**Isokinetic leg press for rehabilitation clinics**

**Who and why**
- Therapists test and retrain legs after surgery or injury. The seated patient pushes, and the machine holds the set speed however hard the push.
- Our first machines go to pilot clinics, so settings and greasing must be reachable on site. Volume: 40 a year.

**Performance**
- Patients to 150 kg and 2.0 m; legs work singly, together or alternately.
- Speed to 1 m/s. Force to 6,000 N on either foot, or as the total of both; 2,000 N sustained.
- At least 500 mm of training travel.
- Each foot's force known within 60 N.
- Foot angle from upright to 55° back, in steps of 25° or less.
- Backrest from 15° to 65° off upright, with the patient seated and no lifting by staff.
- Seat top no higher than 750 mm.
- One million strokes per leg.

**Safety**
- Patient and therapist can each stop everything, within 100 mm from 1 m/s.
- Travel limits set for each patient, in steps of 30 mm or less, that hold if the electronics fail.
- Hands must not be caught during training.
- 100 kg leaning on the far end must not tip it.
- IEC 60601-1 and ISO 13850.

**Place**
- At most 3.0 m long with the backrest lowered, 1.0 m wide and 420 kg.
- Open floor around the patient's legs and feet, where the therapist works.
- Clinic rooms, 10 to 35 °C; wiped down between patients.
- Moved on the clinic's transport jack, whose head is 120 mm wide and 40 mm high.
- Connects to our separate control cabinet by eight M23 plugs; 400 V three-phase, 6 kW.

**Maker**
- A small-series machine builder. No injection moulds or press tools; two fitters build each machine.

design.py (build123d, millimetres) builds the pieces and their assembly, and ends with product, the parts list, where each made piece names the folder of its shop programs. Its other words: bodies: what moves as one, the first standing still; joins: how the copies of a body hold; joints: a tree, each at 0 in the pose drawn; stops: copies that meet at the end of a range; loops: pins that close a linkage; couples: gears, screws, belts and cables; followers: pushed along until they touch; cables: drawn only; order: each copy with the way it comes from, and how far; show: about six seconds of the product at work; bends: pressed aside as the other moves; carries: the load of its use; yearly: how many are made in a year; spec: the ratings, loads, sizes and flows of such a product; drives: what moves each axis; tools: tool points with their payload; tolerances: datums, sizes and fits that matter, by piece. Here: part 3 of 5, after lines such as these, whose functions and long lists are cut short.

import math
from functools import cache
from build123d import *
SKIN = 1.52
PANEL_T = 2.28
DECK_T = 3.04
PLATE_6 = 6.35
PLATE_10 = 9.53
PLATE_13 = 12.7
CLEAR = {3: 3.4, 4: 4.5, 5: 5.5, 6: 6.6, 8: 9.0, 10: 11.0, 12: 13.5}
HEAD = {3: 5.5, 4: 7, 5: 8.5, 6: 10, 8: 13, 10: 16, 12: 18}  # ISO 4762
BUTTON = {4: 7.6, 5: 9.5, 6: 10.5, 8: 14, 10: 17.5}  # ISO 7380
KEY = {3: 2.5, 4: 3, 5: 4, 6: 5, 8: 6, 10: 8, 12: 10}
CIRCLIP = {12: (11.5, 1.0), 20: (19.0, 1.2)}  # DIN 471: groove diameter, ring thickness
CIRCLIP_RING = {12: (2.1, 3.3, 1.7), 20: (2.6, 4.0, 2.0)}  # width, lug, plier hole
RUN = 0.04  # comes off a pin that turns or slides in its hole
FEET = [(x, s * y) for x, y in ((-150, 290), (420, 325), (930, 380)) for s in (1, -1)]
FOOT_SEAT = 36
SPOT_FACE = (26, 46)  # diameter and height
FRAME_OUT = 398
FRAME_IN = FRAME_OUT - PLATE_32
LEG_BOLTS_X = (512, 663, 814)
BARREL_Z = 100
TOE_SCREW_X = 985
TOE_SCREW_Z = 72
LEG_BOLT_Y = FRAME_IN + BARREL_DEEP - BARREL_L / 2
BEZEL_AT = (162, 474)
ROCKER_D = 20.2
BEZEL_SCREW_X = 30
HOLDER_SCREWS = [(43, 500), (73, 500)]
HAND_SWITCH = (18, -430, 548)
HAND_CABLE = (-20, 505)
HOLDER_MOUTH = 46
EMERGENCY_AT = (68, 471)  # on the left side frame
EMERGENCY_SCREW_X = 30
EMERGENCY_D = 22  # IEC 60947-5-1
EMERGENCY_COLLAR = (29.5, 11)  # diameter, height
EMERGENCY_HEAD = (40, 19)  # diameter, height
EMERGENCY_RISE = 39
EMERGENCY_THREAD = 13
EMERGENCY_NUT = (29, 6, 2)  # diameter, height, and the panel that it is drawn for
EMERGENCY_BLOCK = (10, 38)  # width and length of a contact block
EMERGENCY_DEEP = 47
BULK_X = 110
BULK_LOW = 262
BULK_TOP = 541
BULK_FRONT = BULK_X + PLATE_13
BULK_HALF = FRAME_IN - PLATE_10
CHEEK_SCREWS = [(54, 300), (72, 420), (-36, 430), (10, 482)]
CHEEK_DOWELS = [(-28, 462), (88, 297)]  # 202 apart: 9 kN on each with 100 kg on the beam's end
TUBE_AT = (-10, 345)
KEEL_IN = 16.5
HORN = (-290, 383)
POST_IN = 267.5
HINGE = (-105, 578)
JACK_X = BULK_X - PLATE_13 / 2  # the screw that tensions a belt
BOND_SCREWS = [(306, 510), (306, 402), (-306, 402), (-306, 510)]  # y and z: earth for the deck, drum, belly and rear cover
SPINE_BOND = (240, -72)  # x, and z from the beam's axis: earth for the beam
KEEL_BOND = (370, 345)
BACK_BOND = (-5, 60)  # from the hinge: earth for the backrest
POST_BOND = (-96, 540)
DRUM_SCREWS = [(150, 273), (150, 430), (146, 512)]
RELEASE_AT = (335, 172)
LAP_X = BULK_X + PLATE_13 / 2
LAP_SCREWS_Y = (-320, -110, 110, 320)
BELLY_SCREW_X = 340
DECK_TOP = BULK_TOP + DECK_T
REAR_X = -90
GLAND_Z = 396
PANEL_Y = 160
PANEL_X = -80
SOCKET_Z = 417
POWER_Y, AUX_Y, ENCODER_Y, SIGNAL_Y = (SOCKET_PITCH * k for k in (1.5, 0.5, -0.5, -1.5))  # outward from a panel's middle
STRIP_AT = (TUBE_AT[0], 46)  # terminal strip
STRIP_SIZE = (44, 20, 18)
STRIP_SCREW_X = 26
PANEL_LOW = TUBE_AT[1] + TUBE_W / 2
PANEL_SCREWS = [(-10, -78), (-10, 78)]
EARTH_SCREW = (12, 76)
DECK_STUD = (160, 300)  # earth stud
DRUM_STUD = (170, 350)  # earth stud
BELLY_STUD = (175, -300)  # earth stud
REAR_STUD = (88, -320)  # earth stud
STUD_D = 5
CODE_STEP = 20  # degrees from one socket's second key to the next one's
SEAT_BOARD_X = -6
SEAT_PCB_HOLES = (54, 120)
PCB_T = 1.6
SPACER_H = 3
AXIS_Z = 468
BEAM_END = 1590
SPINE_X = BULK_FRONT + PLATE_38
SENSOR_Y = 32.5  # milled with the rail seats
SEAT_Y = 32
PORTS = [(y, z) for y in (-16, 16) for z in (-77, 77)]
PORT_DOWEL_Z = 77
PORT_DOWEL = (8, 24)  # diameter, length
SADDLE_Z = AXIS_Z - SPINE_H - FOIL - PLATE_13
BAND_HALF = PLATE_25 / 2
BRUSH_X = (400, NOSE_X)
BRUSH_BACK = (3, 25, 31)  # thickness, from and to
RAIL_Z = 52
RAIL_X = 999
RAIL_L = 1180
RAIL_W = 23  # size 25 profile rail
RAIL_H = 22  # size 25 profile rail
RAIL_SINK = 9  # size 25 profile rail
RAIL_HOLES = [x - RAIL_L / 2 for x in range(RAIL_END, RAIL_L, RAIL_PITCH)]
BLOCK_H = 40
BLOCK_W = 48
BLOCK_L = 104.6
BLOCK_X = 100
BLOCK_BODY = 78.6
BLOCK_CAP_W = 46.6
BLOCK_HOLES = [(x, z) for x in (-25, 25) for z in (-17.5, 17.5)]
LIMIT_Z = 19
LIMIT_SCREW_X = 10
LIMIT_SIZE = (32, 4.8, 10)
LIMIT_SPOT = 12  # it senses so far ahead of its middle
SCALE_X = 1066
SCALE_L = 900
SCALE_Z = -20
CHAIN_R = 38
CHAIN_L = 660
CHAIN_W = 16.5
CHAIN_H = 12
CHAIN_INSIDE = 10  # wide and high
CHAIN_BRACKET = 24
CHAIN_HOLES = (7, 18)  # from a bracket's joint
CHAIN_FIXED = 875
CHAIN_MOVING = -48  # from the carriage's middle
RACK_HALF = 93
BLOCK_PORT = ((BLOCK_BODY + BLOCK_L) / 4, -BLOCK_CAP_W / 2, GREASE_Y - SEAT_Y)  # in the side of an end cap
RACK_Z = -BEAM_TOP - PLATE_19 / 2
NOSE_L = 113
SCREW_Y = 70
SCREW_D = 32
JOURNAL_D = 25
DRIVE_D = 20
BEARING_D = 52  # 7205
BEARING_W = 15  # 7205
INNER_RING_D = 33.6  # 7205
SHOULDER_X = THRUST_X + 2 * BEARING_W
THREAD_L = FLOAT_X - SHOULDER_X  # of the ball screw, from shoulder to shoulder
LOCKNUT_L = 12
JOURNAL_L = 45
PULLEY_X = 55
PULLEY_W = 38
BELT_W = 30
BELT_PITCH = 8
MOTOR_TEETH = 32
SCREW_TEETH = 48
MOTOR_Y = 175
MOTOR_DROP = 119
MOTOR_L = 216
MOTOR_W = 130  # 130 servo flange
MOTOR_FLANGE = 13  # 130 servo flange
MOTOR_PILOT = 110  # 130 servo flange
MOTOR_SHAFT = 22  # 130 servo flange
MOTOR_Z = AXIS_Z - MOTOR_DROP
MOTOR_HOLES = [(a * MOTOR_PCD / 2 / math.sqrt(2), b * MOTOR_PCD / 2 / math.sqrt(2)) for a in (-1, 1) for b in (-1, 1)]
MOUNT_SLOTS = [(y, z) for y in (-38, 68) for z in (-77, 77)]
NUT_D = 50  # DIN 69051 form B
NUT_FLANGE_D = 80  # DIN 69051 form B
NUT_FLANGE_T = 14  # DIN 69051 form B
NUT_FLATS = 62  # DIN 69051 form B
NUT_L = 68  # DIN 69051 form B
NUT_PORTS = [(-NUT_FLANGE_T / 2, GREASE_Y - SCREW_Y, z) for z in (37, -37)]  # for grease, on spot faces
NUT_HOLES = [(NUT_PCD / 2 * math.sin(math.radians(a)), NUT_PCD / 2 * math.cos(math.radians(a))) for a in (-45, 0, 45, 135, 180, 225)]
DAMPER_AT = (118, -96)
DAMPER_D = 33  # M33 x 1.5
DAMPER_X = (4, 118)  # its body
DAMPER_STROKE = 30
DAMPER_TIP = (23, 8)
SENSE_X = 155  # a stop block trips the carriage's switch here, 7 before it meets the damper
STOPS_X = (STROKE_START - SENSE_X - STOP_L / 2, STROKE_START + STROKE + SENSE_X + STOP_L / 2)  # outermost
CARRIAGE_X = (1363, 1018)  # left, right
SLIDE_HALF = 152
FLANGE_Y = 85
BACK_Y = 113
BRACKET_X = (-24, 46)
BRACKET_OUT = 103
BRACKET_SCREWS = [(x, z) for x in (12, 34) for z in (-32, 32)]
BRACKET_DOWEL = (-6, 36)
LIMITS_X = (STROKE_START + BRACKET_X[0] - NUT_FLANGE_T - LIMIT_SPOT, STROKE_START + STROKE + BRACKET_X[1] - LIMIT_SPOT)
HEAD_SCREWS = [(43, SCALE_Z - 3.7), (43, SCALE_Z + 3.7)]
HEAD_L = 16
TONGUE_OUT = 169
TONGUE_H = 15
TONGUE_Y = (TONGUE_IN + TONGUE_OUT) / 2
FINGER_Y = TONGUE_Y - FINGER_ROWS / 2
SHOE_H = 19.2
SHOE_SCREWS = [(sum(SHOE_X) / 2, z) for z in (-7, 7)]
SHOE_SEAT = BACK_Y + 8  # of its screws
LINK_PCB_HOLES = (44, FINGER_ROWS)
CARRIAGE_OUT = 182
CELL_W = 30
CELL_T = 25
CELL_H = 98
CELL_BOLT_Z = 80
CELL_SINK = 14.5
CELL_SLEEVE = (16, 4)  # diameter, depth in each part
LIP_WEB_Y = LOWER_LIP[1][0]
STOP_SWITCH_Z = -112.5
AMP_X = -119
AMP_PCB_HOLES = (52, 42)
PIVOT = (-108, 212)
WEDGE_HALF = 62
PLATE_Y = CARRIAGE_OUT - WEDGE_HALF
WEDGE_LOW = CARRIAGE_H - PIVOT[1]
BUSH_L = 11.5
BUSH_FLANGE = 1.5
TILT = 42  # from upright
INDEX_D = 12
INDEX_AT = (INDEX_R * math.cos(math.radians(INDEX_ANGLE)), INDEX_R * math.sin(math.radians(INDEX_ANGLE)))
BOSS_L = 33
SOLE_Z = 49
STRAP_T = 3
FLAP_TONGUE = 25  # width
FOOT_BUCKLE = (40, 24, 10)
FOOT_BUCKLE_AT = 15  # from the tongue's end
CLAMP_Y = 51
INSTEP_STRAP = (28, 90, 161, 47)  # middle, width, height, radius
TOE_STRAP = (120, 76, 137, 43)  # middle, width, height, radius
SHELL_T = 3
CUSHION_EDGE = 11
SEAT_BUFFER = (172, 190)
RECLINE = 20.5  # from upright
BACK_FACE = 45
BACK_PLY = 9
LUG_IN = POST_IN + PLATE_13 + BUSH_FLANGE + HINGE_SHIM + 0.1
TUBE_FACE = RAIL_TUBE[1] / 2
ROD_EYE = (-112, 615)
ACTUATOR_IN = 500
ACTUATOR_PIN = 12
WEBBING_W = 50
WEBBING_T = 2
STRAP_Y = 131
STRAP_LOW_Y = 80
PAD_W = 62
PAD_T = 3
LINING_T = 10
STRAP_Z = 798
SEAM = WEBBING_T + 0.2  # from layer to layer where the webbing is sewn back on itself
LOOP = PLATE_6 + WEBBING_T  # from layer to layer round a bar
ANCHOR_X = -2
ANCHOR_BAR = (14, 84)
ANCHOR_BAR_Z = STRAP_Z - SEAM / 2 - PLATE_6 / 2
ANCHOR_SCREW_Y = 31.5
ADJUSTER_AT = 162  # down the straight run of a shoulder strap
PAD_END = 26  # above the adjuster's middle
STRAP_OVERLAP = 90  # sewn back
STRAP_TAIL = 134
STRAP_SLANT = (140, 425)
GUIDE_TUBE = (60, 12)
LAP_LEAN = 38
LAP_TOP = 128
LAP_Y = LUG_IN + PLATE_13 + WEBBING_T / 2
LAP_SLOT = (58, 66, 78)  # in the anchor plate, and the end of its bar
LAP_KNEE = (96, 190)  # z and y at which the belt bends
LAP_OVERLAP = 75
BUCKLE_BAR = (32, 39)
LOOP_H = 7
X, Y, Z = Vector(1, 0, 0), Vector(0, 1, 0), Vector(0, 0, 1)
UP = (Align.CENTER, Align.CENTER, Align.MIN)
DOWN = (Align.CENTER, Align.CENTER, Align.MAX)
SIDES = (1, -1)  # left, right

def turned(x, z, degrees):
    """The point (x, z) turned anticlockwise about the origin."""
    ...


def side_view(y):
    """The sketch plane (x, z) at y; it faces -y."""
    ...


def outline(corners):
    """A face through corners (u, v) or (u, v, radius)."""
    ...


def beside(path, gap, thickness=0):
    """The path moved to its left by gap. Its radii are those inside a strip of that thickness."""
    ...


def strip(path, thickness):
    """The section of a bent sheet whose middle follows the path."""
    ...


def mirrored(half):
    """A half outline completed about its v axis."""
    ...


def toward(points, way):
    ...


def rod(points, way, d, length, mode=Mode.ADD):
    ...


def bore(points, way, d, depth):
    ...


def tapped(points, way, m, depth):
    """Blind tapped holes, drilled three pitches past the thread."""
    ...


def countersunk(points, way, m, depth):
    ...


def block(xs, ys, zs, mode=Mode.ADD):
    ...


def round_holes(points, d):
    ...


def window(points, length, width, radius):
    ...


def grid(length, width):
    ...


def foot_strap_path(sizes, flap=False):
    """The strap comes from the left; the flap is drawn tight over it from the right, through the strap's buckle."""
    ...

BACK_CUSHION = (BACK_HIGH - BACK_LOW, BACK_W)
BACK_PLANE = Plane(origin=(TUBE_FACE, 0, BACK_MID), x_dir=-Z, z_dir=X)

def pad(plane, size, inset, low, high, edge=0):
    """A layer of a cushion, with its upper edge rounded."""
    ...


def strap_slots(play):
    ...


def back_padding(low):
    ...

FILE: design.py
def make_back_foam():
    with BuildPart() as foam:
        add(back_padding(BACK_PLY))
        extrude(strap_slots(0.4), BACK_FACE, mode=Mode.SUBTRACT)
    return foam.part


def make_back_cover():
    with BuildPart() as cover:
        add(pad(BACK_PLANE, BACK_CUSHION, 0, 1, BACK_FACE - TUBE_FACE, CUSHION_EDGE))
        add(back_padding(0), mode=Mode.SUBTRACT)
        extrude(strap_slots(0.4), BACK_FACE, mode=Mode.SUBTRACT)
    return cover.part


def make_strap_guide():
    with BuildPart() as guide:
        with BuildSketch(Plane.YZ.offset(BACK_FACE)):
            with Locations((0, 4)):
                RectangleRounded(82, 72, 8)
        extrude(amount=3)
        with BuildSketch(Plane.YZ.offset(BACK_FACE)):
            RectangleRounded(*GUIDE_TUBE, 5.5)
        extrude(amount=TUBE_FACE + 0.5 - BACK_FACE)
        with BuildSketch(Plane.YZ):
            RectangleRounded(WEBBING_W + 3, 7, 1.5)
        extrude(amount=BACK_FACE + 3, mode=Mode.SUBTRACT)
    return guide.part


def harness_line():
    """From the harness rung through the cushion, over the shoulder and down onto the lap belt."""
    seam = [turned(w, LAP_TOP + WEBBING_T, -LAP_LEAN) for w in (-36, 22)]
    return [(TUBE_FACE, STRAP_Z), (61, STRAP_Z, 9), (86, 717, 120), (88, 610, 400), (seam[0][0], 200, 300), (*seam[0], 8), seam[1]]


def between(p, q, share):
    return p[0] + (q[0] - p[0]) * share, p[1] + (q[1] - p[1]) * share


def on_run(down, ahead, *radius):
    """A point of the harness's straight run, counted from the adjuster's middle."""
    upper, lower = (Vector(*p[:2]) for p in harness_line()[3:5])
    way = (lower - upper).normalized()
    spot = upper + way * (ADJUSTER_AT + down) + Z.cross(way) * ahead
    return (spot.X, spot.Y, *radius)


def shoulder_path():
    """Each end goes round a bar, the anchor's or the adjuster's, and is sewn back with five bar tacks."""
    line = harness_line()
    start, bend, on = beside(line, -SEAM, WEBBING_T)[:3]
    rear, front, low = ANCHOR_X - ANCHOR_BAR[0] / 2 - 3, ANCHOR_X + ANCHOR_BAR[0] / 2 + 2, ANCHOR_BAR_Z - WEBBING_T / 2
    anchor = [between(bend, on, 0.16), (*bend[:2], bend[2] - WEBBING_T / 2), (*start, 2), (front, low, 2), (rear, low, 2), (rear, low + LOOP, 2), (front, low + LOOP, 2), (*line[0], 2)]
    return anchor + line[1:4] + [on_run(-5, 0, 2), on_run(-5, -LOOP, 2), on_run(-20, -LOOP, 4), on_run(-32, -SEAM, 4), on_run(-STRAP_OVERLAP, -SEAM)]


def chest_path():
    """From its loose tail through the adjuster to the lap belt."""
    return [on_run(5 + STRAP_TAIL, SEAM + 0.3), on_run(40, SEAM + 0.3, 4), on_run(26, LOOP, 4), on_run(5, LOOP, 2), on_run(5, 0, 2)] + harness_line()[4:]


def harness_strap(path, side):
    half = WEBBING_W / 2
    middle = [(side * STRAP_LOW_Y, 60), (side * STRAP_LOW_Y, STRAP_SLANT[0]), (side * STRAP_Y, STRAP_SLANT[1]), (side * STRAP_Y, STRAP_Z + LOOP)]
    with BuildPart() as strap:
        with BuildSketch(Plane.XZ):
            add(strip(path, WEBBING_T))
        extrude(amount=STRAP_Y + WEBBING_W, both=True)
        with BuildSketch(Plane.YZ):
            add(outline([(y - half, z) for y, z in middle] + [(y + half, z) for y, z in middle[::-1]]))
        extrude(amount=120, both=True, mode=Mode.INTERSECT)
    return strap.part


def make_left_shoulder_strap():
    return harness_strap(shoulder_path(), 1)


def make_right_shoulder_strap():
    return harness_strap(shoulder_path(), -1)


def make_left_chest_strap():
    return harness_strap(chest_path(), 1)


def make_right_chest_strap():
    return harness_strap(chest_path(), -1)


def pad_path(side, thickness):
    """The pad reaches down to the adjuster, its lining to the end that is sewn back."""
    gap = side * (WEBBING_T + thickness) / 2
    a, b, c = beside(harness_line(), gap, WEBBING_T)[1:4]
    return [between(a, b, 0.22), (*b[:2], b[2] - thickness / 2), (*c[:2], c[2] - thickness / 2), on_run(-PAD_END if side > 0 else -STRAP_OVERLAP - 1, gap)]


def pad_layer(side, thickness):
    with BuildPart() as layer:
        with BuildSketch(Plane.XZ):
            add(strip(pad_path(side, thickness), thickness))
        extrude(amount=PAD_W / 2, both=True)
    return layer.part


def make_shoulder_pad():
    return pad_layer(1, PAD_T)


def make_pad_lining():
    return pad_layer(-1, LINING_T)


def lap_path():
    """From the sewn loop round its anchor plate to the buckle. The tail lies folded beneath, and lets the closed belt out to 1250."""
    (knee_z, knee_y), outer, slot = LAP_KNEE, LAP_Y + LOOP, LAP_SLOT[1] - 3
    bar, under = BUCKLE_BAR[0] - 3, LAP_TOP - LOOP_H - WEBBING_T
    start, end = beside([(outer, knee_z), (knee_y, LAP_TOP)], SEAM)
    corner = between(start, end, (start[0] - LAP_Y) / (start[0] - end[0]))
    return [between(corner, end, LAP_OVERLAP / math.dist(corner, end)), (*corner, 15), (LAP_Y, slot, 2), (outer, slot, 2), (outer, knee_z, 22), (knee_y, LAP_TOP, 60),
            (bar, LAP_TOP, 2), (bar, under, 2), (knee_y, under, 2), (knee_y, under - LOOP, 2), (BUCKLE_BAR[1] + 13, under - LOOP)]


def make_lap_belt():
    with BuildPart() as belt:
        with BuildSketch(Plane.YZ):
            add(strip(lap_path(), WEBBING_T))
        extrude(amount=WEBBING_W / 2, both=True)
    return belt.part


# ---------------------------------------------------------------- bought parts


def hexagon(top, across, depth):
    with BuildPart() as prism:
        with BuildSketch(Plane.XY.offset(top)):
            RegularPolygon(across / 2, 6, major_radius=False)
        extrude(amount=-depth)
    return prism.part


@cache
def make_cap_screw(m, length):  # ISO 4762
    with BuildPart() as screw:
        Cylinder(HEAD[m] / 2, m, align=UP)
        chamfer(screw.edges().sort_by(Axis.Z)[-1], m / 12)
        Cylinder(m / 2, length, align=DOWN)
        add(hexagon(m, KEY[m], 0.55 * m), mode=Mode.SUBTRACT)
    return screw.part

@cache
def make_button_screw(m, length):  # ISO 7380
    with BuildPart() as screw:
        with BuildSketch(Plane.XZ):
            with BuildLine():
                Polyline((0.38 * m, 0.55 * m), (0, 0.55 * m), (0, -length), (m / 2, -length), (m / 2, 0), (BUTTON[m] / 2, 0), (BUTTON[m] / 2, 0.08 * m))
                RadiusArc((BUTTON[m] / 2, 0.08 * m), (0.38 * m, 0.55 * m), -m)
            make_face()
        revolve(axis=Axis.Z)
        add(hexagon(0.55 * m, 0.6 * m, 0.35 * m), mode=Mode.SUBTRACT)
    return screw.part


@cache
def make_countersunk_screw(m, length):  # ISO 10642
    with BuildPart() as screw:
        Cone(m / 2, 1.12 * m, 0.62 * m, align=DOWN)
        Cylinder(m / 2, length, align=DOWN)
        add(hexagon(0, 0.65 * m, 0.4 * m), mode=Mode.SUBTRACT)
    return screw.part


@cache
def make_ring(inside, outside, length):
    """A washer or a spacer."""
    with BuildPart() as ring:
        Cylinder(outside / 2, length, align=UP)
        Hole(inside / 2)
    return ring.part


def make_dowel(d, length):  # ISO 2338
    with BuildPart() as pin:
        Cylinder(d / 2, length, align=UP)
        chamfer(pin.edges().filter_by(GeomType.CIRCLE), d / 10)
    return pin.part


def make_hardened_dowel(d, length):  # ISO 8734
    lead = d / 5
    with BuildPart() as pin:
        rod([(0, 0, lead)], Z, d, length - lead)
        fillet(pin.edges().sort_by(Axis.Z)[-1], 0.08 * d)
        Cone(d / 2 - lead * math.tan(math.radians(15)), d / 2, lead, align=UP)
    return pin.part


def make_clinch_stud():
    with BuildPart() as stud:
        Cylinder(STUD_D / 2, 12, align=UP)
        chamfer(stud.edges().sort_by(Axis.Z)[-1], 0.4)
    return stud.part


def make_grease_nipple():  # DIN 3405 A
    with BuildPart() as nipple:
        add(hexagon(3, 7, 3))
        Cylinder(3, 5, align=DOWN)
        with Locations((0, 0, 3)):
            Cone(1, 2.8, 1.8, align=DOWN, mode=Mode.SUBTRACT)
    return nipple.part


def make_circlip(d):  # DIN 471
    (groove, thickness), (width, lug, hole) = CIRCLIP[d], CIRCLIP_RING[d]
    inner, across = groove / 2, 0.09 * d + hole
    with BuildPart() as clip:
        with BuildSketch():
            with Locations((0, 0.2 * width)):
                Circle(inner + 0.8 * width)
            with Locations(*[(s * across, -0.6 * inner) for s in SIDES]):
                Rectangle(2 * hole, inner + lug, align=(Align.CENTER, Align.MAX))
            Circle(inner + lug, mode=Mode.INTERSECT)
            Circle(inner, mode=Mode.SUBTRACT)
            Rectangle(2 * (across - hole), d, align=(Align.CENTER, Align.MAX), mode=Mode.SUBTRACT)
            round_holes([(s * across, -math.sqrt((inner + lug - hole) ** 2 - across ** 2)) for s in SIDES], hole)
        extrude(amount=thickness)
    return clip.part


def make_flanged_bush(inside, outside):
    with BuildPart() as bush:
        Cylinder(inside / 2 + 5, BUSH_FLANGE, align=UP)
        Cylinder(outside / 2, BUSH_L - BUSH_FLANGE, align=DOWN)
        Hole(inside / 2)
    return bush.part


def make_tee_nut():  # its four prongs are left out
    with BuildPart() as nut:
        Cylinder(19 / 2, 1.3, align=UP)
        Cylinder(7.7 / 2, 7.7, align=DOWN)
        Hole(3)
    return nut.part


def make_levelling_foot():
    with BuildPart() as foot:
        Cylinder(18, 5, align=UP)
        with Locations((0, 0, 5)):
            Cone(18, 9, 6, align=UP)
        add(hexagon(17, 14, 6))
        Cylinder(5, FOOT_SEAT + 13, align=UP)
        add(hexagon(FOOT_SEAT + 13, 5, 5), mode=Mode.SUBTRACT)
    return foot.part


def make_hole_plug(d, head):
    with BuildPart() as plug:
        Cylinder(head / 2, 2, align=UP)
        fillet(plug.edges().sort_by(Axis.Z)[-1], 1.5)
        Cylinder(d / 2, 3.8, align=DOWN)
        with Locations((0, 0, -1)):
            Cone(d / 2, d / 2 + 0.45, 2.8, align=DOWN)  # its rib is squeezed in the bore
        Cylinder(d / 2 - 2, 3.8, align=DOWN, mode=Mode.SUBTRACT)
    return plug.part


def make_buffer(d, length, m, stud):
    with BuildPart() as buffer:
        Cylinder(d / 2, length, align=UP)
        fillet(buffer.edges().sort_by(Axis.Z)[-1], 2)
        Cylinder(m / 2, stud, align=DOWN)
    return buffer.part


def make_hexagon_nut(m, across, height):  # ISO 4032
    with BuildPart() as nut:
        add(hexagon(height, across, height))
        Hole(m / 2)
    return nut.part


def make_nose_pillar():
    length = NOSE_L - SHELL_T
    with BuildPart() as pillar:
        add(hexagon(length, 8, length))
        rod([(0, 0, 0)], -Z, 5, 10)
        tapped([(0, 0, length)], -Z, 5, 14)
    return pillar.part


def rail_section(play):
    half, waist, h = RAIL_W / 2 + play, 8.3 + play, RAIL_H
    return outline(mirrored([(half, 0), (half, h * 0.45), (waist, h * 0.58), (waist, h * 0.68), (half, h * 0.8), (half, h * 0.95 + play), (half - 1.1, h + play)]))


def make_rail():
    with BuildPart() as rail:
        extrude(Plane.YZ * rail_section(0), RAIL_L / 2, both=True)
        bore([(x, 0, RAIL_H) for x in RAIL_HOLES], -Z, 11, RAIL_SINK)
        bore([(x, 0, 0) for x in RAIL_HOLES], Z, 7, RAIL_H)
    return rail.part


def make_guide_block():
    with BuildPart() as guide:
        block((-BLOCK_BODY / 2, BLOCK_BODY / 2), (-BLOCK_W / 2, BLOCK_W / 2), (5.5, BLOCK_H))
        block((-BLOCK_L / 2, BLOCK_L / 2), (-BLOCK_CAP_W / 2, BLOCK_CAP_W / 2), (5.5, BLOCK_H - 1.7))  # end caps with wipers
        extrude(Plane.YZ * rail_section(0.05), BLOCK_L, both=True, mode=Mode.SUBTRACT)
        bore([(x, y, BLOCK_H) for x, y in BLOCK_HOLES], -Z, 6, 8)
        bore([BLOCK_PORT], Y, 6, 6)
        bore([BLOCK_PORT], Y, 2, BLOCK_CAP_W / 2)  # the grease way
    return guide.part


def keyway(x, d):
    """DIN 6885, 6 wide, on top of a shaft along x."""
    with BuildPart() as way:
        with BuildSketch(Plane.XY.offset(d / 2 - 3.5)):
            with Locations((x, 0)):
                SlotOverall(32, 6)
        extrude(amount=6)
    return way.part


def make_parallel_key():
    return keyway(0, 7)


def make_ball_screw():
    end = PULLEY_X + 0.5 - SHOULDER_X
    with BuildPart() as screw:
        rod([(0, 0, 0)], X, SCREW_D, THREAD_L)  # the ball thread, at its major diameter
        rod([(-JOURNAL_L, 0, 0)], X, JOURNAL_D, THREAD_L + 2 * JOURNAL_L)
        rod([(end, 0, 0)], X, DRIVE_D, -end)
        ends = screw.edges().filter_by(GeomType.CIRCLE).sort_by(Axis.X)
        chamfer([ends[0], ends[-1]], 0.5)
        add(keyway(PULLEY_X + PULLEY_W / 2 - SHOULDER_X, DRIVE_D), mode=Mode.SUBTRACT)
        bore([(end, 0, 0)], X, 8, 19)
    return screw.part


def make_ball_nut():
    with BuildPart() as nut:
        with BuildSketch(Plane.YZ):
            Circle(NUT_FLANGE_D / 2)
            Rectangle(NUT_FLATS, NUT_FLANGE_D, mode=Mode.INTERSECT)
            round_holes(NUT_HOLES, CLEAR[8])
        extrude(amount=-NUT_FLANGE_T)
        rod([(0, 0, 0)], X, NUT_D - 0.02, NUT_L)
        bore([(-NUT_FLANGE_T, 0, 0)], X, SCREW_D + 0.1, NUT_FLANGE_T + NUT_L)
        for port, s in zip(NUT_PORTS, SIDES):
            bore([port], s * Z, 9, 4)
            bore([port], -s * Z, 6, 6)
            bore([port], -s * Z, 2, NUT_D / 2 + 2)
    return nut.part


def make_inner_ring():
    return make_ring(JOURNAL_D, INNER_RING_D, BEARING_W)


def make_outer_ring():
    with BuildPart() as ring:
        add(make_ring(INNER_RING_D + 0.1, BEARING_D, BEARING_W))
        bore([(0, 0, 0), (0, 0, BEARING_W - 0.5)], Z, 43, 0.5)
    return ring.part


def make_locknut():
    with BuildPart() as nut:
        add(make_ring(JOURNAL_D, 38, LOCKNUT_L))
        with PolarLocations(19, 4):
            Box(4, 5, 2 * LOCKNUT_L, mode=Mode.SUBTRACT)
    return nut.part


def pitch_radius(teeth):
    return teeth * BELT_PITCH / (2 * math.pi)


BELT_CENTRES = math.hypot(MOTOR_Y - SCREW_Y, MOTOR_DROP)
BELT_SLANT = math.asin((pitch_radius(SCREW_TEETH) - pitch_radius(MOTOR_TEETH)) / BELT_CENTRES)
BELT_SPAN = BELT_CENTRES * math.cos(BELT_SLANT)
BELT_LAND = 0.69  # HTD 8M, from the pitch line
BELT_BACK = 1.55  # HTD 8M, from the pitch line


def belt_teeth():
    """The middle of each tooth's round, with the screw at the origin and the motor on the u axis."""
    large, small, start = pitch_radius(SCREW_TEETH), pitch_radius(MOTOR_TEETH), math.pi / 2 - BELT_SLANT
    wrap, small_wrap, teeth = large * (math.pi + 2 * BELT_SLANT), small * (math.pi - 2 * BELT_SLANT), []
    for k in range(round((wrap + small_wrap + 2 * BELT_SPAN) / BELT_PITCH)):
        run = k * BELT_PITCH
        if run <= wrap + BELT_SPAN:
            centre, radius, angle, straight = 0, large, start + min(run, wrap) / large, max(run - wrap, 0)
        else:
            run -= wrap + BELT_SPAN
            centre, radius, angle, straight = BELT_CENTRES, small, -start + min(run, small_wrap) / small, max(run - small_wrap, 0)
        u, v = turned(radius - BELT_LAND - 0.8, straight, math.degrees(angle))
        teeth.append((centre + u, v))
    return teeth


def make_belt():
    def loop(gap):
        large, small, angle = pitch_radius(SCREW_TEETH) + gap, pitch_radius(MOTOR_TEETH) + gap, 90 - math.degrees(BELT_SLANT)
        a, b = [turned(large, 0, s * angle) for s in SIDES], [Vector(turned(small, 0, s * angle)) + X * BELT_CENTRES for s in SIDES]
        return Face(Wire([Edge.make_three_point_arc(a[0], (-large, 0), a[1]), Edge.make_line(a[1], b[1]), Edge.make_three_point_arc(b[1], (BELT_CENTRES + small, 0), b[0]), Edge.make_line(b[0], a[0])]))

    with BuildPart() as belt:
        with BuildSketch():
            add(loop(BELT_BACK))
            add(loop(-BELT_LAND), mode=Mode.SUBTRACT)
            with Locations(*belt_teeth()):
                Circle(2.2)
        extrude(amount=BELT_W / 2, both=True)
    return belt.part


def pulley(teeth, centre, shaft, hub):
    """Along z, in the belt's coordinates, with its keyway on +y. The one with a hub has no flanges, and slides into the belt."""
    radius = pitch_radius(teeth)
    u, v = min(belt_teeth(), key=lambda p: (p[0] - centre) * (-1 if centre else 1))
    with BuildPart() as wheel:
        with BuildSketch():
            Circle(radius - BELT_LAND)
            with PolarLocations(radius - BELT_LAND - 0.8, teeth, math.degrees(math.atan2(v, u - centre))):
                Circle(2.75, mode=Mode.SUBTRACT)
        extrude(amount=PULLEY_W / 2 - (0 if hub else 2), both=True)
        if hub:
            rod([(0, 0, PULLEY_W / 2)], Z, 38, hub)
        else:
            rod([(0, 0, -PULLEY_W / 2), (0, 0, PULLEY_W / 2 - 2)], Z, 2 * radius + 5, 2)
        Hole(shaft / 2)
        block((-3, 3), (0, shaft / 2 + 2.8), (-PULLEY_W, PULLEY_W), Mode.SUBTRACT)
    return wheel.part


def make_screw_pulley():
    return pulley(SCREW_TEETH, 0, DRIVE_D, SHOULDER_X - JOURNAL_L - PULLEY_X - PULLEY_W)


def make_motor_pulley():
    return pulley(MOTOR_TEETH, BELT_CENTRES, MOTOR_SHAFT, 0)


def make_motor_case():
    with BuildPart() as case:
        with BuildSketch(Plane.YZ):
            RectangleRounded(MOTOR_W, MOTOR_W, 12)
            round_holes(MOTOR_HOLES, CLEAR[8])
        extrude(amount=MOTOR_FLANGE)
        with BuildSketch(Plane.YZ):
            Rectangle(MOTOR_W, MOTOR_W)
            Rectangle(MOTOR_W - 4, MOTOR_W - 4, rotation=45, mode=Mode.INTERSECT)
        extrude(amount=MOTOR_L - 34)  # stator and brake
        rod([(0, 0, 0)], X, 96, MOTOR_L)  # encoder
        rod([(0, 0, 0)], -X, MOTOR_PILOT - 0.03, 6)
        rod([(x, 0, MOTOR_W / 2) for x in (70, 150)], Z, 27, 26)  # power and encoder sockets
        bore([(-6, 0, 0)], X, 28.1, 40)
        bore([(30, 0, 0)], X, 70, 110)
    return case.part


def make_motor_rotor():
    end = PULLEY_X + 0.5 - BULK_X
    with BuildPart() as rotor:
        rod([(end, 0, 0)], X, MOTOR_SHAFT, -end)
        rod([(PULLEY_X + PULLEY_W - BULK_X, 0, 0)], X, 28, 60)
        rod([(30.1, 0, 0)], X, 69, 109.8)
        add(keyway(PULLEY_X + PULLEY_W / 2 - BULK_X, MOTOR_SHAFT), mode=Mode.SUBTRACT)
        bore([(end, 0, 0)], X, 8, 19)
    return rotor.part


def make_load_cell():
    """A shear beam, held at both ends and loaded in the middle."""
    face = TONGUE_OUT + CELL_T
    with BuildPart() as cell:
        with BuildSketch(side_view(face)):
            RectangleRounded(CELL_W, 2 * CELL_H, 6)
            round_holes([(0, s * CELL_BOLT_Z) for s in SIDES], 12.2)
        extrude(amount=CELL_T)
        bore([(0, face, s * 42) for s in SIDES], -Y, 22, 3)  # sealed gauge pockets
        bore([(0, face, 0)], -Y, 19, CELL_SINK)
        bore([(0, TONGUE_OUT, k * CELL_BOLT_Z) for k in (-1, 0, 1)], Y, CELL_SLEEVE[0], CELL_SLEEVE[1] + 0.3)
        bore([(0, face, 0)], -Y, 12.2, CELL_T)
        rod([(-CELL_W / 2, TONGUE_OUT + 7, 22)], -X, 10, 12)  # gland
    return cell.part


def make_limit_switch():
    length, height, width = LIMIT_SIZE
    with BuildPart() as switch:
        block((-length / 2, length / 2), (0, height), (-width / 2, width / 2))
        countersunk([(s * LIMIT_SCREW_X, height, 0) for s in SIDES], -Y, 3, height)
    return switch.part


def make_damper_body():
    length = DAMPER_X[1] - DAMPER_X[0]
    with BuildPart() as body:
        rod([(0, 0, 0)], Z, 22, 7)
        rod([(0, 0, 7)], Z, DAMPER_D, length - 7)
        bore([(0, 0, length)], -Z, DAMPER_TIP[0] + 1, DAMPER_TIP[1] + 0.5)
        bore([(0, 0, length)], -Z, 12.1, 2 * DAMPER_STROKE + DAMPER_TIP[1] + 2)
    return body.part


def make_damper_rod():
    tip = DAMPER_X[1] - DAMPER_X[0] + DAMPER_STROKE
    with BuildPart() as ram:
        rod([(0, 0, tip)], -Z, *DAMPER_TIP)
        fillet(ram.edges().sort_by(Axis.Z)[-1], 2)
        rod([(0, 0, tip)], -Z, 12, 2 * DAMPER_STROKE + DAMPER_TIP[1])
    return ram.part


def chain_bend(carriage_x):
    """Where the middle of the chain's bend lies."""
    return (carriage_x + CHAIN_MOVING + CHAIN_FIXED - CHAIN_L + math.pi * CHAIN_R) / 2


def make_chain_bracket(floor, hole):
    """The chain's last link, open above."""
    with BuildPart() as bracket:
        block((0, CHAIN_BRACKET), (-CHAIN_W / 2, CHAIN_W / 2), (0, CHAIN_H))
        block((0, CHAIN_BRACKET), (-CHAIN_INSIDE / 2, CHAIN_INSIDE / 2), (floor, CHAIN_H), Mode.SUBTRACT)
        bore([(x, 0, 0) for x in CHAIN_HOLES], Z, hole, floor)
    return bracket.part


def make_slot_brush(carriage_x):  # the bristles that lie folded on the fingers are drawn short
    thickness, low, high = BRUSH_BACK
    with BuildPart() as brush:
        block(BRUSH_X, (-thickness / 2, thickness / 2), (low, high))
        block(BRUSH_X, (-0.6, 0.6), (BAND_HALF + 0.2, low))
        block((carriage_x - SLIDE_HALF - 1, carriage_x + SLIDE_HALF + 1), (-1, 1), (0, SHOE_H + 0.2), Mode.SUBTRACT)
    return brush.part


def make_terminal_strip():
    length, width, height = STRIP_SIZE
    with BuildPart() as terminals:
        Box(length, width, height, align=UP)
        Box(2 * STRIP_SCREW_X + 8, 10, 4, align=UP)
        bore([(s * STRIP_SCREW_X, 0, 0) for s in SIDES], Z, CLEAR[3], 4)
        with Locations((0, 0, height)):
            with GridLocations(3.5, width / 2, 12, 2):
                Box(2.4, 2.4, 4, align=DOWN, mode=Mode.SUBTRACT)
    return terminals.part


def make_scale_tape():
    with BuildPart() as tape:
        block((-SCALE_L / 2, SCALE_L / 2), (SENSOR_Y, SENSOR_Y + 1.5), (SCALE_Z - 5, SCALE_Z + 5))
    return tape.part


def make_scale_head():
    with BuildPart() as head:
        block((BRACKET_X[1], BRACKET_X[1] + HEAD_L), (SENSOR_Y + 2.5, 48), (SCALE_Z - 7, SCALE_Z + 7))
        bore([(BRACKET_X[1], y, z) for y, z in HEAD_SCREWS], X, 3.2, HEAD_L)
    return head.part


def make_plunger_body():
    with BuildPart() as body:
        Cylinder(10, BOSS_L, align=DOWN)
        add(hexagon(10, 22, 10))
        Hole((INDEX_D + 0.02) / 2)
    return body.part


def make_plunger_pin():
    with BuildPart() as pin:
        rod([(0, 0, 10)], -Z, INDEX_D - RUN, BOSS_L + 19)
        with Locations((0, 0, -BOSS_L - 9)):
            Cone(INDEX_D / 2 - 1.2, (INDEX_D - RUN) / 2, 3, align=DOWN)  # its taper finds the hole
        with BuildSketch(Plane.XZ):
            add(outline([(0, 10), (11, 10), (9, 26, 8), (18, 33, 3), (14, 42, 5), (0, 42)]))
        revolve(axis=Axis.Z)
    return pin.part


def make_actuator_case():
    with BuildPart() as case:
        with BuildSketch(Plane.XY.offset(20)):
            with Locations((-30, 0)):
                SlotCenterToCenter(60, 66)
        extrude(amount=55)  # gearbox
        fillet(case.edges().group_by(Axis.Z)[0] + case.edges().group_by(Axis.Z)[-1], 2.5)
        block((-16, 16), (-16, 16), (0, 22))
        rod([(0, -16, 0)], Y, 32, 32)
        bore([(0, -16, 0)], Y, ACTUATOR_PIN + 0.2, 32)
        rod([(-60, 0, 75)], Z, 56, 115)  # motor
        rod([(0, 0, 75)], Z, 50, ACTUATOR_IN - 100)
        rod([(0, 0, ACTUATOR_IN - 39)], Z, 53, 14)  # end cap with the wiper
        rod([(-54, 0, 20)], -Z, 10, 11)  # gland
        bore([(0, 0, 73)], Z, 30.1, ACTUATOR_IN)
    return case.part


def make_actuator_rod():
    with BuildPart() as ram:
        rod([(0, 0, 15)], -Z, 30, ACTUATOR_IN - 60)
        chamfer(ram.edges().group_by(Axis.Z)[-1], 2)
        bore([(0, -15, 0)], Y, ACTUATOR_PIN + 0.2, 30)
    return ram.part


def make_panel_part(flange, height, thread, depth):
    """A round switch or socket; the panel's face is z = 0."""
    with BuildPart() as part:
        Cylinder(flange / 2, height, align=UP)
        chamfer(part.edges().sort_by(Axis.Z)[-1], 0.8)
        Cylinder(thread / 2, depth, align=DOWN)
    return part.part


def make_socket(code):
    """M23. Its second key stands where no other socket has one, so that it takes only its own plug."""
    d = 23
    with BuildPart() as socket:
        add(make_panel_part(d + 4, 3, 20, 20))
        Cylinder(d / 2, 20, align=UP)
        bore([(0, 0, 20)], -Z, d - 3, 14)
        with Locations(Rot(0, 0, 0), Rot(0, 0, (code + 0.5) * CODE_STEP)):
            block((d / 2 - 3, d / 2 - 1), (-1, 1), (6, 19))
    return socket.part


def make_socket_nut(thread):
    with BuildPart() as nut:
        add(hexagon(3, thread + 4, 3))
        Hole(thread / 2)
    return nut.part


def make_cable_gland(thread, cable_d):
    """Its cap nut grips the cable."""
    with BuildPart() as gland:
        Cylinder(thread / 2 + 1.3, 18, align=UP)
        fillet(gland.edges().sort_by(Axis.Z)[-1], 2.5)
        add(hexagon(4, thread + 3, 4))
        Cylinder(thread / 2, 8, align=DOWN)
        Hole(cable_d / 2 + 0.3)
    return gland.part


def make_earth_lug():
    with BuildPart() as lug:
        add(make_ring(5.3, 10, 1))
        block((-8, -4), (-2, 2), (0, 1))
        rod([(-7, 0, 2.2)], -X, 4.4, 7)
    return lug.part


def make_rocker_switch():
    with BuildPart() as switch:
        add(make_panel_part(26, 2.5, ROCKER_D - 0.2, 22))
        with BuildSketch(Plane.XZ):
            add(outline([(-8, 2), (8, 2), (8, 6.5, 1), (0, 4.5, 10), (-8, 6.5, 1)]))
        extrude(amount=6, both=True)
    return switch.part


def make_hand_switch():
    with BuildPart() as switch:
        with BuildSketch():
            add(outline([(0, 0), (0, 25, 10), (74, 27, 3), (74, 0)]))
        revolve(axis=Axis.X)
    return switch.part


def make_hand_switch_collar():
    return make_ring(34, 50, 5)


def make_hand_switch_button():
    with BuildPart() as button:
        Cylinder(17, 13, align=UP)
        fillet(button.edges().sort_by(Axis.Z)[-1], 5)
    return button.part


def make_switch_holder():
    x, y, z = HAND_SWITCH
    wall = -FRAME_OUT - y
    with BuildPart() as holder:
        rod([(16, 0, 0)], X, 2 * wall - 3, 48)
        block((16, 64), (wall - 4, wall), (HOLDER_SCREWS[0][1] - z - 9, 8))
        add(make_hand_switch(), mode=Mode.SUBTRACT)
        with BuildSketch(Plane.YZ):  # open above, between two springy jaws with lead-ins
            add(outline(mirrored([(HOLDER_MOUTH / 2, 0), (HOLDER_MOUTH / 2, 16), (HOLDER_MOUTH / 2 + 7, 28), (HOLDER_MOUTH / 2 + 7, wall)])))
        extrude(amount=64, mode=Mode.SUBTRACT)
        bore([(u - x, wall, v - z) for u, v in HOLDER_SCREWS], -Y, CLEAR[5], 4)
    return holder.part


def make_emergency_body():
    with BuildPart() as body:
        Cylinder(EMERGENCY_COLLAR[0] / 2, EMERGENCY_COLLAR[1], align=UP)
        fillet(body.edges().group_by(Axis.Z)[-1], 1.2)
        Cylinder(EMERGENCY_D / 2, EMERGENCY_THREAD, align=DOWN)
        with Locations((0, 0, EMERGENCY_COLLAR[1])):
            Cylinder(0.41 * EMERGENCY_D + 0.15, 12, mode=Mode.SUBTRACT)  # the head's stem slides here
    return body.part


def make_emergency_head():
    d, height = EMERGENCY_HEAD
    with BuildPart() as head:
        with Locations((0, 0, EMERGENCY_RISE)):
            Cylinder(d / 2, height, align=DOWN)
        fillet(head.edges().group_by(Axis.Z)[-1], height / 2)
        fillet(head.edges().group_by(Axis.Z)[0], 1.5)
        with Locations((0, 0, EMERGENCY_COLLAR[1] - 0.8)):
            Cylinder(0.41 * EMERGENCY_D, EMERGENCY_RISE - EMERGENCY_COLLAR[1] - 2, align=UP)
        with BuildSketch(Plane.XY.offset(EMERGENCY_RISE)):  # arrows that show the way to turn
            for angle in (0, 120, 240):
                SlotArc(CenterArc((0, 0), 0.19 * d, angle, 60), 0.035 * d)
                with Locations(Location((*turned(0.19 * d, 0, angle), 0), (0, 0, angle + 30))):
                    RegularPolygon(0.07 * d, 3)
        extrude(amount=-0.7, mode=Mode.SUBTRACT)
    return head.part


def make_emergency_nut():
    d, height, panel = EMERGENCY_NUT
    with BuildPart() as nut:
        with BuildSketch(Plane.XY.offset(-panel)):
            Circle(d / 2)
            with PolarLocations(d / 2, 12):
                Circle(0.05 * d, mode=Mode.SUBTRACT)
            round_holes([(0, 0)], EMERGENCY_D)
        extrude(amount=-height)
    return nut.part


def make_emergency_contacts():
    width, length = EMERGENCY_BLOCK
    with BuildPart() as contacts:
        with BuildSketch(Plane.XY.offset(-EMERGENCY_THREAD)):
            RectangleRounded(EMERGENCY_COLLAR[0], EMERGENCY_COLLAR[0], 2)
        extrude(amount=-6)
        with Locations((0, 0, -EMERGENCY_DEEP)):
            with GridLocations(width, 0, 2, 1):
                Box(width - 0.3, length, EMERGENCY_DEEP - EMERGENCY_THREAD - 6, align=UP)
            with GridLocations(width, length, 2, 2), Locations((0, 0, 8)):
                Box(4.5, 12, 4.5, mode=Mode.SUBTRACT)  # the wire goes in at the block's end
            with GridLocations(width, length - 10, 2, 2):
                Cylinder(3.25, 6, mode=Mode.SUBTRACT)
                with Locations((0, 0, 1)):
                    Cylinder(2.75, 2.4, align=UP)  # terminal screw, sunk
                    Box(5.5, 1, 1.6, mode=Mode.SUBTRACT)
    return contacts.part


def make_strap_adjuster():
    """The shoulder strap is sewn round its upper bar; a sprung cam pinches the chest strap on the lower one."""
    half, near, far = WEBBING_W / 2 + 0.5, WEBBING_T / 2, WEBBING_T / 2 + PLATE_6
    with BuildPart() as adjuster:
        with BuildSketch(Plane.XZ.offset(half)):
            add(outline([(-22, -far - 1, 3), (22, -far - 1, 3), (22, far + 6, 3), (0, far + 6, 3), (-22, 2, 3)]))
        extrude(amount=3)
        mirror(about=Plane.XZ)
        block((-18, -8), (-half, half), (-far, -near))
        block((8, 18), (-half, half), (near, far))
        block((6, 19), (-half, half), (far + WEBBING_T, far + 5))
    return adjuster.part


def make_foot_buckle():
    """Glued and riveted to the strap on both sides of the flap's tongue, which a sprung cam pinches; its rivets are left out."""
    length, width, height = FOOT_BUCKLE
    with BuildPart() as buckle:
        block((-length / 2, length / 2), (-width / 2, width / 2), (0, height))
        fillet(buckle.edges().group_by(Axis.Z)[-1], 3)
        block((-FLAP_TONGUE / 2 - 0.5, FLAP_TONGUE / 2 + 0.5), (-width, width), (0, STRAP_T), Mode.SUBTRACT)
    return buckle.part


def make_buckle():
    with BuildPart() as buckle:
        with BuildSketch(Plane.XY.offset(LAP_TOP - WEBBING_T / 2)):
            RectangleRounded(60, 2 * BUCKLE_BAR[1], 4)
            window([(0, s * (BUCKLE_BAR[0] - 3)) for s in SIDES], WEBBING_W + 2, 6, 0.9)  # each belt goes round a bar
        extrude(amount=-LOOP_H)
        with BuildSketch(Plane.XY.offset(LAP_TOP - WEBBING_T / 2)):
            RectangleRounded(56, 50, 8)
        extrude(amount=13)
        fillet(buckle.edges().group_by(Axis.Z)[-1], 4)
        under = LAP_TOP - WEBBING_T / 2 - LOOP_H
        for s in SIDES:  # a sprung cam pinches each belt under its bar
            block((-WEBBING_W / 2 - 3, WEBBING_W / 2 + 3), (s * BUCKLE_BAR[0], s * BUCKLE_BAR[1]), (under - 6, under))
            block((-WEBBING_W / 2 - 1, WEBBING_W / 2 + 1), (s * BUCKLE_BAR[0], s * BUCKLE_BAR[1]), (under - WEBBING_T, under), Mode.SUBTRACT)
    return buckle.part


# ---------------------------------------------------------------- where the copies stand


def driven(points, way):
    """Places for screws that are driven that way."""
    return toward(points, -way)


def within(frames, places):
    return [frame * place for frame in frames for place in places]


def both_sides(places):
    return [place for side in SIDES for place in places(side)]


def pair(inner, thickness):
    """Places for two plates that stand inner from the middle."""
    return [Pos(0, inner, 0), Pos(0, -inner - thickness, 0)]


def on_strap(side):
    """On the straight run of the harness, with x downward."""
    (x, z), (x_low, z_low) = on_run(0, 0), on_run(1, 0)
    down = Vector(x_low - x, 0, z_low - z)
    return BACK * Location(Plane((x, side * STRAP_Y, z), down, down.cross(Y)))


def buckle_seat(sizes):
    """On the outside of a foot strap, over the flap's tongue."""
    bend, end = [Vector(*p[:2]) for p in foot_strap_path(sizes, True)[-2:]]
    way = (bend - end).normalized()
    spot, out = end + way * FOOT_BUCKLE_AT + Z.cross(way) * (STRAP_T / 2), way.cross(Z)
    return Location(Plane((sizes[0], spot.X, spot.Y), X, Vector(0, out.X, out.Y)))


def on_panels(x, ys):
    return [place for panel, s in zip(PANELS, SIDES) for place in within([panel], driven([(x, s * y, SOCKET_Z) for y in ys], X))]


def blade_ends(x, zs):
    """On each end of a carriage, looking outward."""
    return within(SLIDES, [Location(Plane((s * x, TONGUE_Y, z), Z, s * X)) for s in SIDES for z in zs])


def on_carriages(places):
    """Places that are given for a side, upright on each carriage."""
    return [Pos(x, 0, AXIS_Z) * place for x, s in zip(CARRIAGE_X, SIDES) for place in places(s)]


HERE = [Location()]
BEAM = Pos(0, 0, AXIS_Z)
ROLLS = [Location(), Rot(180, 0, 0)]  # the right side is the left one rolled over
BEAM_SIDES = within([BEAM], ROLLS)
SLIDES = [Pos(x, 0, AXIS_Z) * roll for x, roll in zip(CARRIAGE_X, ROLLS)]
WEDGES = [Pos(x + PIVOT[0], s * PLATE_Y, AXIS_Z + PIVOT[1]) for x, s in zip(CARRIAGE_X, SIDES)]
FOOTPLATES = [wedge_at * Rot(0, TILT - 90, 0) for wedge_at in WEDGES]
BACK = Location((HINGE[0], 0, HINGE[1]), (0, -RECLINE, 0))
LAP = BACK * Rot(0, LAP_LEAN, 0)
ROD_AT = (BACK * Pos(ROD_EYE[0], 0, ROD_EYE[1])).position
HORN_AT = Vector(HORN[0], 0, HORN[1])
ACTUATOR_WAY = (ROD_AT - HORN_AT).normalized()
ACTUATOR_OUT = (ROD_AT - HORN_AT).length - ACTUATOR_IN
RAILS = within(BEAM_SIDES, [Location(Plane((0, SEAT_Y, s * RAIL_Z), X, Y)) for s in SIDES])
TO_MOTOR = [Vector(0, s * (MOTOR_Y - SCREW_Y), -MOTOR_DROP).normalized() for s in SIDES]
SCREW_ENDS = [Location(Plane((0, s * SCREW_Y, AXIS_Z), X, X.cross(way))) for s, way in zip(SIDES, TO_MOTOR)]  # keyways on z
MOTOR_ENDS = [Location(Plane((0, s * MOTOR_Y, MOTOR_Z), X, X.cross(way))) for s, way in zip(SIDES, TO_MOTOR)]
PULLEY = Location(Plane((PULLEY_X + PULLEY_W / 2, 0, 0), Y, X))
MOUNTS = [Pos(BULK_X, s * MOTOR_Y, MOTOR_Z) * roll for s, roll in zip(SIDES, ROLLS)]
PANELS = [Pos(0, s * PANEL_Y, 0) for s in SIDES]
STOPS = [Pos(x, s * RACK_HALF, AXIS_Z + RACK_Z) * Rot(0, 0, 90 - 90 * s) for x in STOPS_X for s in SIDES]
DAMPERS = on_carriages(lambda s: [p for a in SIDES for p in toward([(a * DAMPER_X[0], s * DAMPER_AT[0], DAMPER_AT[1])], a * X)])  # front, rear
STOP_SWITCHES = on_carriages(lambda s: [Location(Plane((a * (SENSE_X - LIMIT_SPOT), s * LIP_WEB_Y, STOP_SWITCH_Z), a * X, -a * s * Z)) for a in SIDES])
LIMIT_SWITCHES = within(BEAM_SIDES, [Pos(x, SENSOR_Y, LIMIT_Z) for x in LIMITS_X])
LIMIT_SCREWS = driven([(s * LIMIT_SCREW_X, LIMIT_SIZE[1], 0) for s in SIDES], -Y)
STRIPS = [Pos(STRIP_AT[0], s * STRIP_AT[1], PANEL_LOW) for s in SIDES]
AMPLIFIERS = within(SLIDES, [Location(Plane((AMP_X, CARRIAGE_OUT, 0), X, Y))])
AMP_HOLES = [(x, y, 0) for x, y in grid(*AMP_PCB_HOLES)]
SEAT_PCB_AT = Pos(SEAT_BOARD_X, PANEL_Y, PANEL_LOW + PANEL_T)
BEZELS = [Location(Plane((BEZEL_AT[0], s * (FRAME_OUT - DECK_T - 0.1), BEZEL_AT[1]), X, s * Y)) for s in SIDES]
KEEL_OUT = KEEL_IN + PLATE_10
LUG_OUT = LUG_IN + PLATE_13
FLOOR_OVER = Pos(0, 0, 2 * WEDGE_LOW + PLATE_6) * ROLLS[1]
ANCHORS = [BACK * Pos(ANCHOR_X, s * STRAP_Y + a * ANCHOR_SCREW_Y, ANCHOR_BAR_Z) for s in SIDES for a in SIDES]
EMERGENCY = Location(Plane((EMERGENCY_AT[0], FRAME_OUT + DECK_T, EMERGENCY_AT[1]), X, Y))
BOND_STUDS = [Location(Plane(at, along, inward)) for at, along, inward in (  # each lug points against "along"
    ((*DECK_STUD, DECK_TOP), -Y, -Z), ((DRUM_STUD[0], FRAME_IN, DRUM_STUD[1]), Z, -Y), ((*BELLY_STUD, BULK_LOW - SKIN), X, Z), ((*REAR_STUD, BULK_LOW - 2 * SKIN), X, Z))]
BOND_POINTS = [stud * Pos(0, 0, sheet) for stud, sheet in zip(BOND_STUDS, (DECK_T, SKIN, SKIN, SKIN))] + [
    Location(Plane((BULK_X, y, z), along, -X)) for (y, z), along in zip(BOND_SCREWS, (-Y, -Y, Y, Y))] + [
    BEAM * Location(Plane((SPINE_BOND[0], SEAT_Y, SPINE_BOND[1]), -X, Y)), Location(Plane((KEEL_BOND[0], KEEL_OUT, KEEL_BOND[1]), X, Y)),
    BACK * Location(Plane((BACK_BOND[0], LUG_IN, BACK_BOND[1]), X, -Y)), Location(Plane((POST_BOND[0], POST_IN, POST_BOND[1]), X, -Y))]
GUIDE_BLOCKS = [rail * Pos(CARRIAGE_X[k // 2] + s * BLOCK_X, 0, 0) * Rot(0, 0, 180 * (k % 2)) for k, rail in enumerate(RAILS) for s in SIDES]  # grease ports outward
BALL_NUTS = within(SLIDES, [Pos(BRACKET_X[0], SCREW_Y, 0)])
SHOES = within(SLIDES, [Location(), Rot(0, 180, 0)])
LINKS = on_carriages(lambda s: [Pos(0, s * FINGER_Y, TONGUE_H) * Rot(0, 0, 90 - 90 * s)])
LINK_HOLES = [Pos(x, y, 0) for x, y in grid(*LINK_PCB_HOLES)]
LEG_SEATS = driven([(x, s * LEG_BOLT_Y, SPOT_FACE[1]) for s in SIDES for x in LEG_BOLTS_X], Z)
CHEEK_SEATS = both_sides(lambda s: driven([(x, s * BULK_HALF, z) for x, z in CHEEK_SCREWS], s * Y))
STRAP_CLAMPS = [Pos(middle, s * CLAMP_Y, SOLE_Z + STRAP_T) for middle in (INSTEP_STRAP[0], TOE_STRAP[0]) for s in SIDES]
INSTEPS, TOES = [[FOOTPLATES[0], FOOTPLATES[1] * Pos(2 * sizes[0], 0, 0) * Rot(0, 0, 180)] for sizes in (INSTEP_STRAP, TOE_STRAP)]  # the straps close on the outer side
LOCKS = [wedge_at * place for wedge_at, s in zip(WEDGES, SIDES) for place in toward([(INDEX_AT[0], s * WEDGE_HALF, INDEX_AT[1])], s * Y)]

PLACES = {
    "Base": HERE,
    "Levelling foot": [Pos(x, y, 0) for x, y in FEET],
    "Left side frame": HERE,
    "Right side frame": HERE,
    "Barrel nut": [Location(Plane((x, s * LEG_BOLT_Y, BARREL_Z), Z, -s * Y)) for s in SIDES for x in LEG_BOLTS_X],
    "Leg washer": LEG_SEATS,
    "Leg bolt": within(LEG_SEATS, [Pos(0, 0, 2.5)]),
    "Toe screw": driven([(TOE_SCREW_X, s * LEG_BOLT_Y, TOE_SCREW_Z) for s in SIDES], -Z),
    "Hole plug": both_sides(lambda s: driven([(x, s * FRAME_IN, BARREL_Z) for x in LEG_BOLTS_X], s * Y)),
    "Switch bezel": BEZELS,
    "Bezel screw": within(BEZELS, driven([(s * BEZEL_SCREW_X, 0, DECK_T) for s in SIDES], -Z)),
    "Rocker switch": within(BEZELS, [Pos(0, 0, DECK_T) * Rot(0, 0, 90)]),
    "Rocker nut": within(BEZELS, [Pos(0, 0, -3)]),
    "Cross tube": [Pos(TUBE_AT[0], 0, TUBE_AT[1])],
    "Keel": pair(KEEL_IN, PLATE_10),
    "Post": pair(POST_IN, PLATE_13),
    "Bulkhead": HERE,
    "Saddle": [Pos(0, 0, SADDLE_Z)],
    "Saddle shim": [Pos(0, 0, SADDLE_Z + PLATE_13)],
    "Chassis cheek": pair(BULK_HALF, PLATE_10),
    "Cheek dowel": both_sides(lambda s: toward([(x, s * BULK_HALF, z) for x, z in CHEEK_DOWELS], s * Y)),
    "Cheek washer": CHEEK_SEATS,
    "Cheek screw": within(CHEEK_SEATS, [Pos(0, 0, 2)]),
    "Hinge bush": both_sides(lambda s: driven([(HINGE[0], s * (POST_IN + PLATE_13), HINGE[1])], -s * Y)),
    "Motor mount": MOUNTS,

    "Mount washer": within(MOUNTS, driven([(-PLATE_13, y, z) for y, z in MOUNT_SLOTS], X)),
    "Mount screw": within(MOUNTS, driven([(-PLATE_13 - 1.6, y, z) for y, z in MOUNT_SLOTS], X)),
    "Jack screw": both_sides(lambda s: driven([(JACK_X, s * (POST_IN + PLATE_13), MOTOR_Z)], -s * Y)),
    "Motor case": [Pos(BULK_X, s * MOTOR_Y, MOTOR_Z) for s in SIDES],
    "Motor rotor": within(MOTOR_ENDS, [Pos(BULK_X, 0, 0)]),
    "Motor screw": within(MOUNTS, driven([(MOTOR_FLANGE, y, z) for y, z in MOTOR_HOLES], -X)),
    "Motor key": within(MOTOR_ENDS, [Pos(PULLEY_X + PULLEY_W / 2, 0, MOTOR_SHAFT / 2 - 3.5)]),
    "Motor pulley": within(MOTOR_ENDS, [PULLEY]),
    "Screw key": within(SCREW_ENDS, [Pos(PULLEY_X + PULLEY_W / 2, 0, DRIVE_D / 2 - 3.5)]),
    "Screw pulley": within(SCREW_ENDS, [PULLEY]),
    "Pulley washer": within(MOTOR_ENDS + SCREW_ENDS, driven([(PULLEY_X, 0, 0)], X)),
    "Pulley screw": within(MOTOR_ENDS + SCREW_ENDS, driven([(PULLEY_X - 3, 0, 0)], X)),
    "Belt": within(SCREW_ENDS, [PULLEY]),
    "Drum": HERE,
    "Drum screw": both_sides(lambda s: driven([(x, s * (FRAME_IN - SKIN), z) for x, z in DRUM_SCREWS], s * Y)),
    "Deck": [Pos(0, 0, BULK_TOP)],
    "Belly": [Pos(0, 0, BULK_LOW - SKIN)],
    "Belly screw": driven([(BELLY_SCREW_X, s * (KEEL_IN + PLATE_10 / 2), BULK_LOW - SKIN) for s in SIDES], Z),
    "Rear cover": HERE,
    "Rear gland": driven([(REAR_X - SKIN / 2, 0, GLAND_Z)], X),
    "Gland nut": toward([(REAR_X + SKIN / 2, 0, GLAND_Z)], X),
    "Lap screw": driven([(LAP_X, y, DECK_TOP + SKIN) for y in LAP_SCREWS_Y], -Z) + driven([(LAP_X, y, BULK_LOW - 2 * SKIN) for y in LAP_SCREWS_Y], Z),
    "Release button": [Pos(*RELEASE_AT, DECK_TOP)],
    "Release nut": [Pos(*RELEASE_AT, BULK_TOP - 3)],
    "Seat buffer": [Pos(SEAT_BUFFER[0], s * SEAT_BUFFER[1], DECK_TOP) for s in SIDES],
    "Buffer nut": [Pos(SEAT_BUFFER[0], s * SEAT_BUFFER[1], BULK_TOP - 6.8) for s in SIDES],
    "Connector panel": PANELS,
    "Panel screw": within(PANELS, driven([(x, y, PANEL_LOW + PANEL_T) for x, y in PANEL_SCREWS], -Z)),
    "Earth washer": within(PANELS, [Pos(*EARTH_SCREW, PANEL_LOW + PANEL_T + 1)]),
    "Earth screw": within(PANELS, driven([(*EARTH_SCREW, PANEL_LOW + PANEL_T + 1.6)], -Z)),
    "Earth lug": within(PANELS, [Pos(*EARTH_SCREW, PANEL_LOW + PANEL_T)]),
    "Bond stud": BOND_STUDS,
    "Bond washer": BOND_POINTS,
    "Bond lug": within(BOND_POINTS, [Pos(0, 0, 0.6)]),
    "Bond nut": within(BOND_POINTS[:4], [Pos(0, 0, 1.6)]),
    "Bond screw": within(BOND_POINTS[4:], [Pos(0, 0, 1.6)]),
    "Left power socket": on_panels(PANEL_X, [POWER_Y])[:1],
    "Right power socket": on_panels(PANEL_X, [POWER_Y])[1:],
    "Left auxiliary socket": on_panels(PANEL_X, [AUX_Y])[:1],
    "Right auxiliary socket": on_panels(PANEL_X, [AUX_Y])[1:],
    "Left encoder socket": on_panels(PANEL_X, [ENCODER_Y])[:1],
    "Right encoder socket": on_panels(PANEL_X, [ENCODER_Y])[1:],
    "Left signal socket": on_panels(PANEL_X, [SIGNAL_Y])[:1],
    "Right signal socket": on_panels(PANEL_X, [SIGNAL_Y])[1:],
    "Large socket nut": on_panels(PANEL_X + PANEL_T + 3, [POWER_Y, AUX_Y, ENCODER_Y, SIGNAL_Y]),
    "Terminal strip": STRIPS,
    "Strip screw": within(STRIPS, [Pos(s * STRIP_SCREW_X, 0, 4) for s in SIDES]),
    "Seat board": [SEAT_PCB_AT * Pos(0, 0, SPACER_H)],
    "Seat board spacer": [SEAT_PCB_AT * Pos(x, y, 0) for x, y in grid(*SEAT_PCB_HOLES)],
    "Seat board screw": within([SEAT_PCB_AT], driven([(x, y, SPACER_H + PCB_T) for x, y in grid(*SEAT_PCB_HOLES)], -Z)),
    "Switch holder": [Pos(*HAND_SWITCH)],
    "Hand switch": [Pos(*HAND_SWITCH)],
    "Hand switch collar": within([Pos(*HAND_SWITCH)], toward([(74, 0, 0)], X)),
    "Hand switch button": within([Pos(*HAND_SWITCH)], toward([(74, 0, 0)], X)),
    "Side gland": driven([(HAND_CABLE[0], -FRAME_OUT, HAND_CABLE[1])], Y),
    "Holder screw": driven([(x, -FRAME_OUT - 4, z) for x, z in HOLDER_SCREWS], Y),
    "Emergency plate": [EMERGENCY],
    "Emergency stop body": [EMERGENCY],
    "Emergency stop head": [EMERGENCY],
    "Emergency stop nut": [EMERGENCY * Pos(0, 0, EMERGENCY_NUT[2] - DECK_T)],
    "Emergency stop contacts": [EMERGENCY],
    "Emergency plate screw": [EMERGENCY * Pos(s * EMERGENCY_SCREW_X, 0, 0) for s in SIDES],
    "Spine": [BEAM],
    "Port dowel": within([BEAM], toward([(x - PORT_DOWEL[1] / 2, 0, s * PORT_DOWEL_Z) for x in (SPINE_X, BEAM_END) for s in SIDES], X)),
    "Rail": within(RAILS, [Pos(RAIL_X, 0, 0)]),
    "Rail screw": within(RAILS, driven([(RAIL_X + x, 0, RAIL_H - RAIL_SINK) for x in RAIL_HOLES], -Z)),
    "Guide block": GUIDE_BLOCKS,
    "Block nipple": within(GUIDE_BLOCKS, driven([BLOCK_PORT], Y)),
    "Scale tape": within(BEAM_SIDES, [Pos(SCALE_X, 0, 0)]),
    "Limit switch": LIMIT_SWITCHES,
    "Limit screw": within(LIMIT_SWITCHES, LIMIT_SCREWS),
    "Ball screw": within(SCREW_ENDS, [Pos(SHOULDER_X, 0, 0)]),
    "Ball nut": BALL_NUTS,
    "Nut nipple": within(BALL_NUTS, [place for port, s in zip(NUT_PORTS, SIDES) for place in toward([port], s * Z)]),
    "Nut bracket": SLIDES,
    "Nut screw": within(SLIDES, driven([(BRACKET_X[0] - NUT_FLANGE_T, SCREW_Y + y, z) for y, z in NUT_HOLES], X)),
    "Scale head": SLIDES,
    "Head screw": within(SLIDES, driven([(BRACKET_X[1] + HEAD_L, y, z) for y, z in HEAD_SCREWS], -X)),
    "Slide": SLIDES,
    "Bracket dowel": within(SLIDES, toward([(BRACKET_DOWEL[0], BRACKET_OUT - 10, BRACKET_DOWEL[1])], Y)),
    "Bracket screw": within(SLIDES, driven([(x, BACK_Y, z) for x, z in BRACKET_SCREWS], -Y)),
    "Block screw": within(SLIDES, driven([(a * BLOCK_X + x, FLANGE_Y, b * RAIL_Z + z) for a in SIDES for b in SIDES for x, z in BLOCK_HOLES], -Y)),
    "Band shoe": SHOES,
    "Shoe screw": within(SHOES, driven([(x, SHOE_SEAT, z) for x, z in SHOE_SCREWS], -Y)),
    "Rear plate": [BEAM],
    "Front plate": [BEAM],
    "Rear plate screw": within([BEAM], driven([(BULK_FRONT + 11, y, z) for y, z in PORTS], X)),
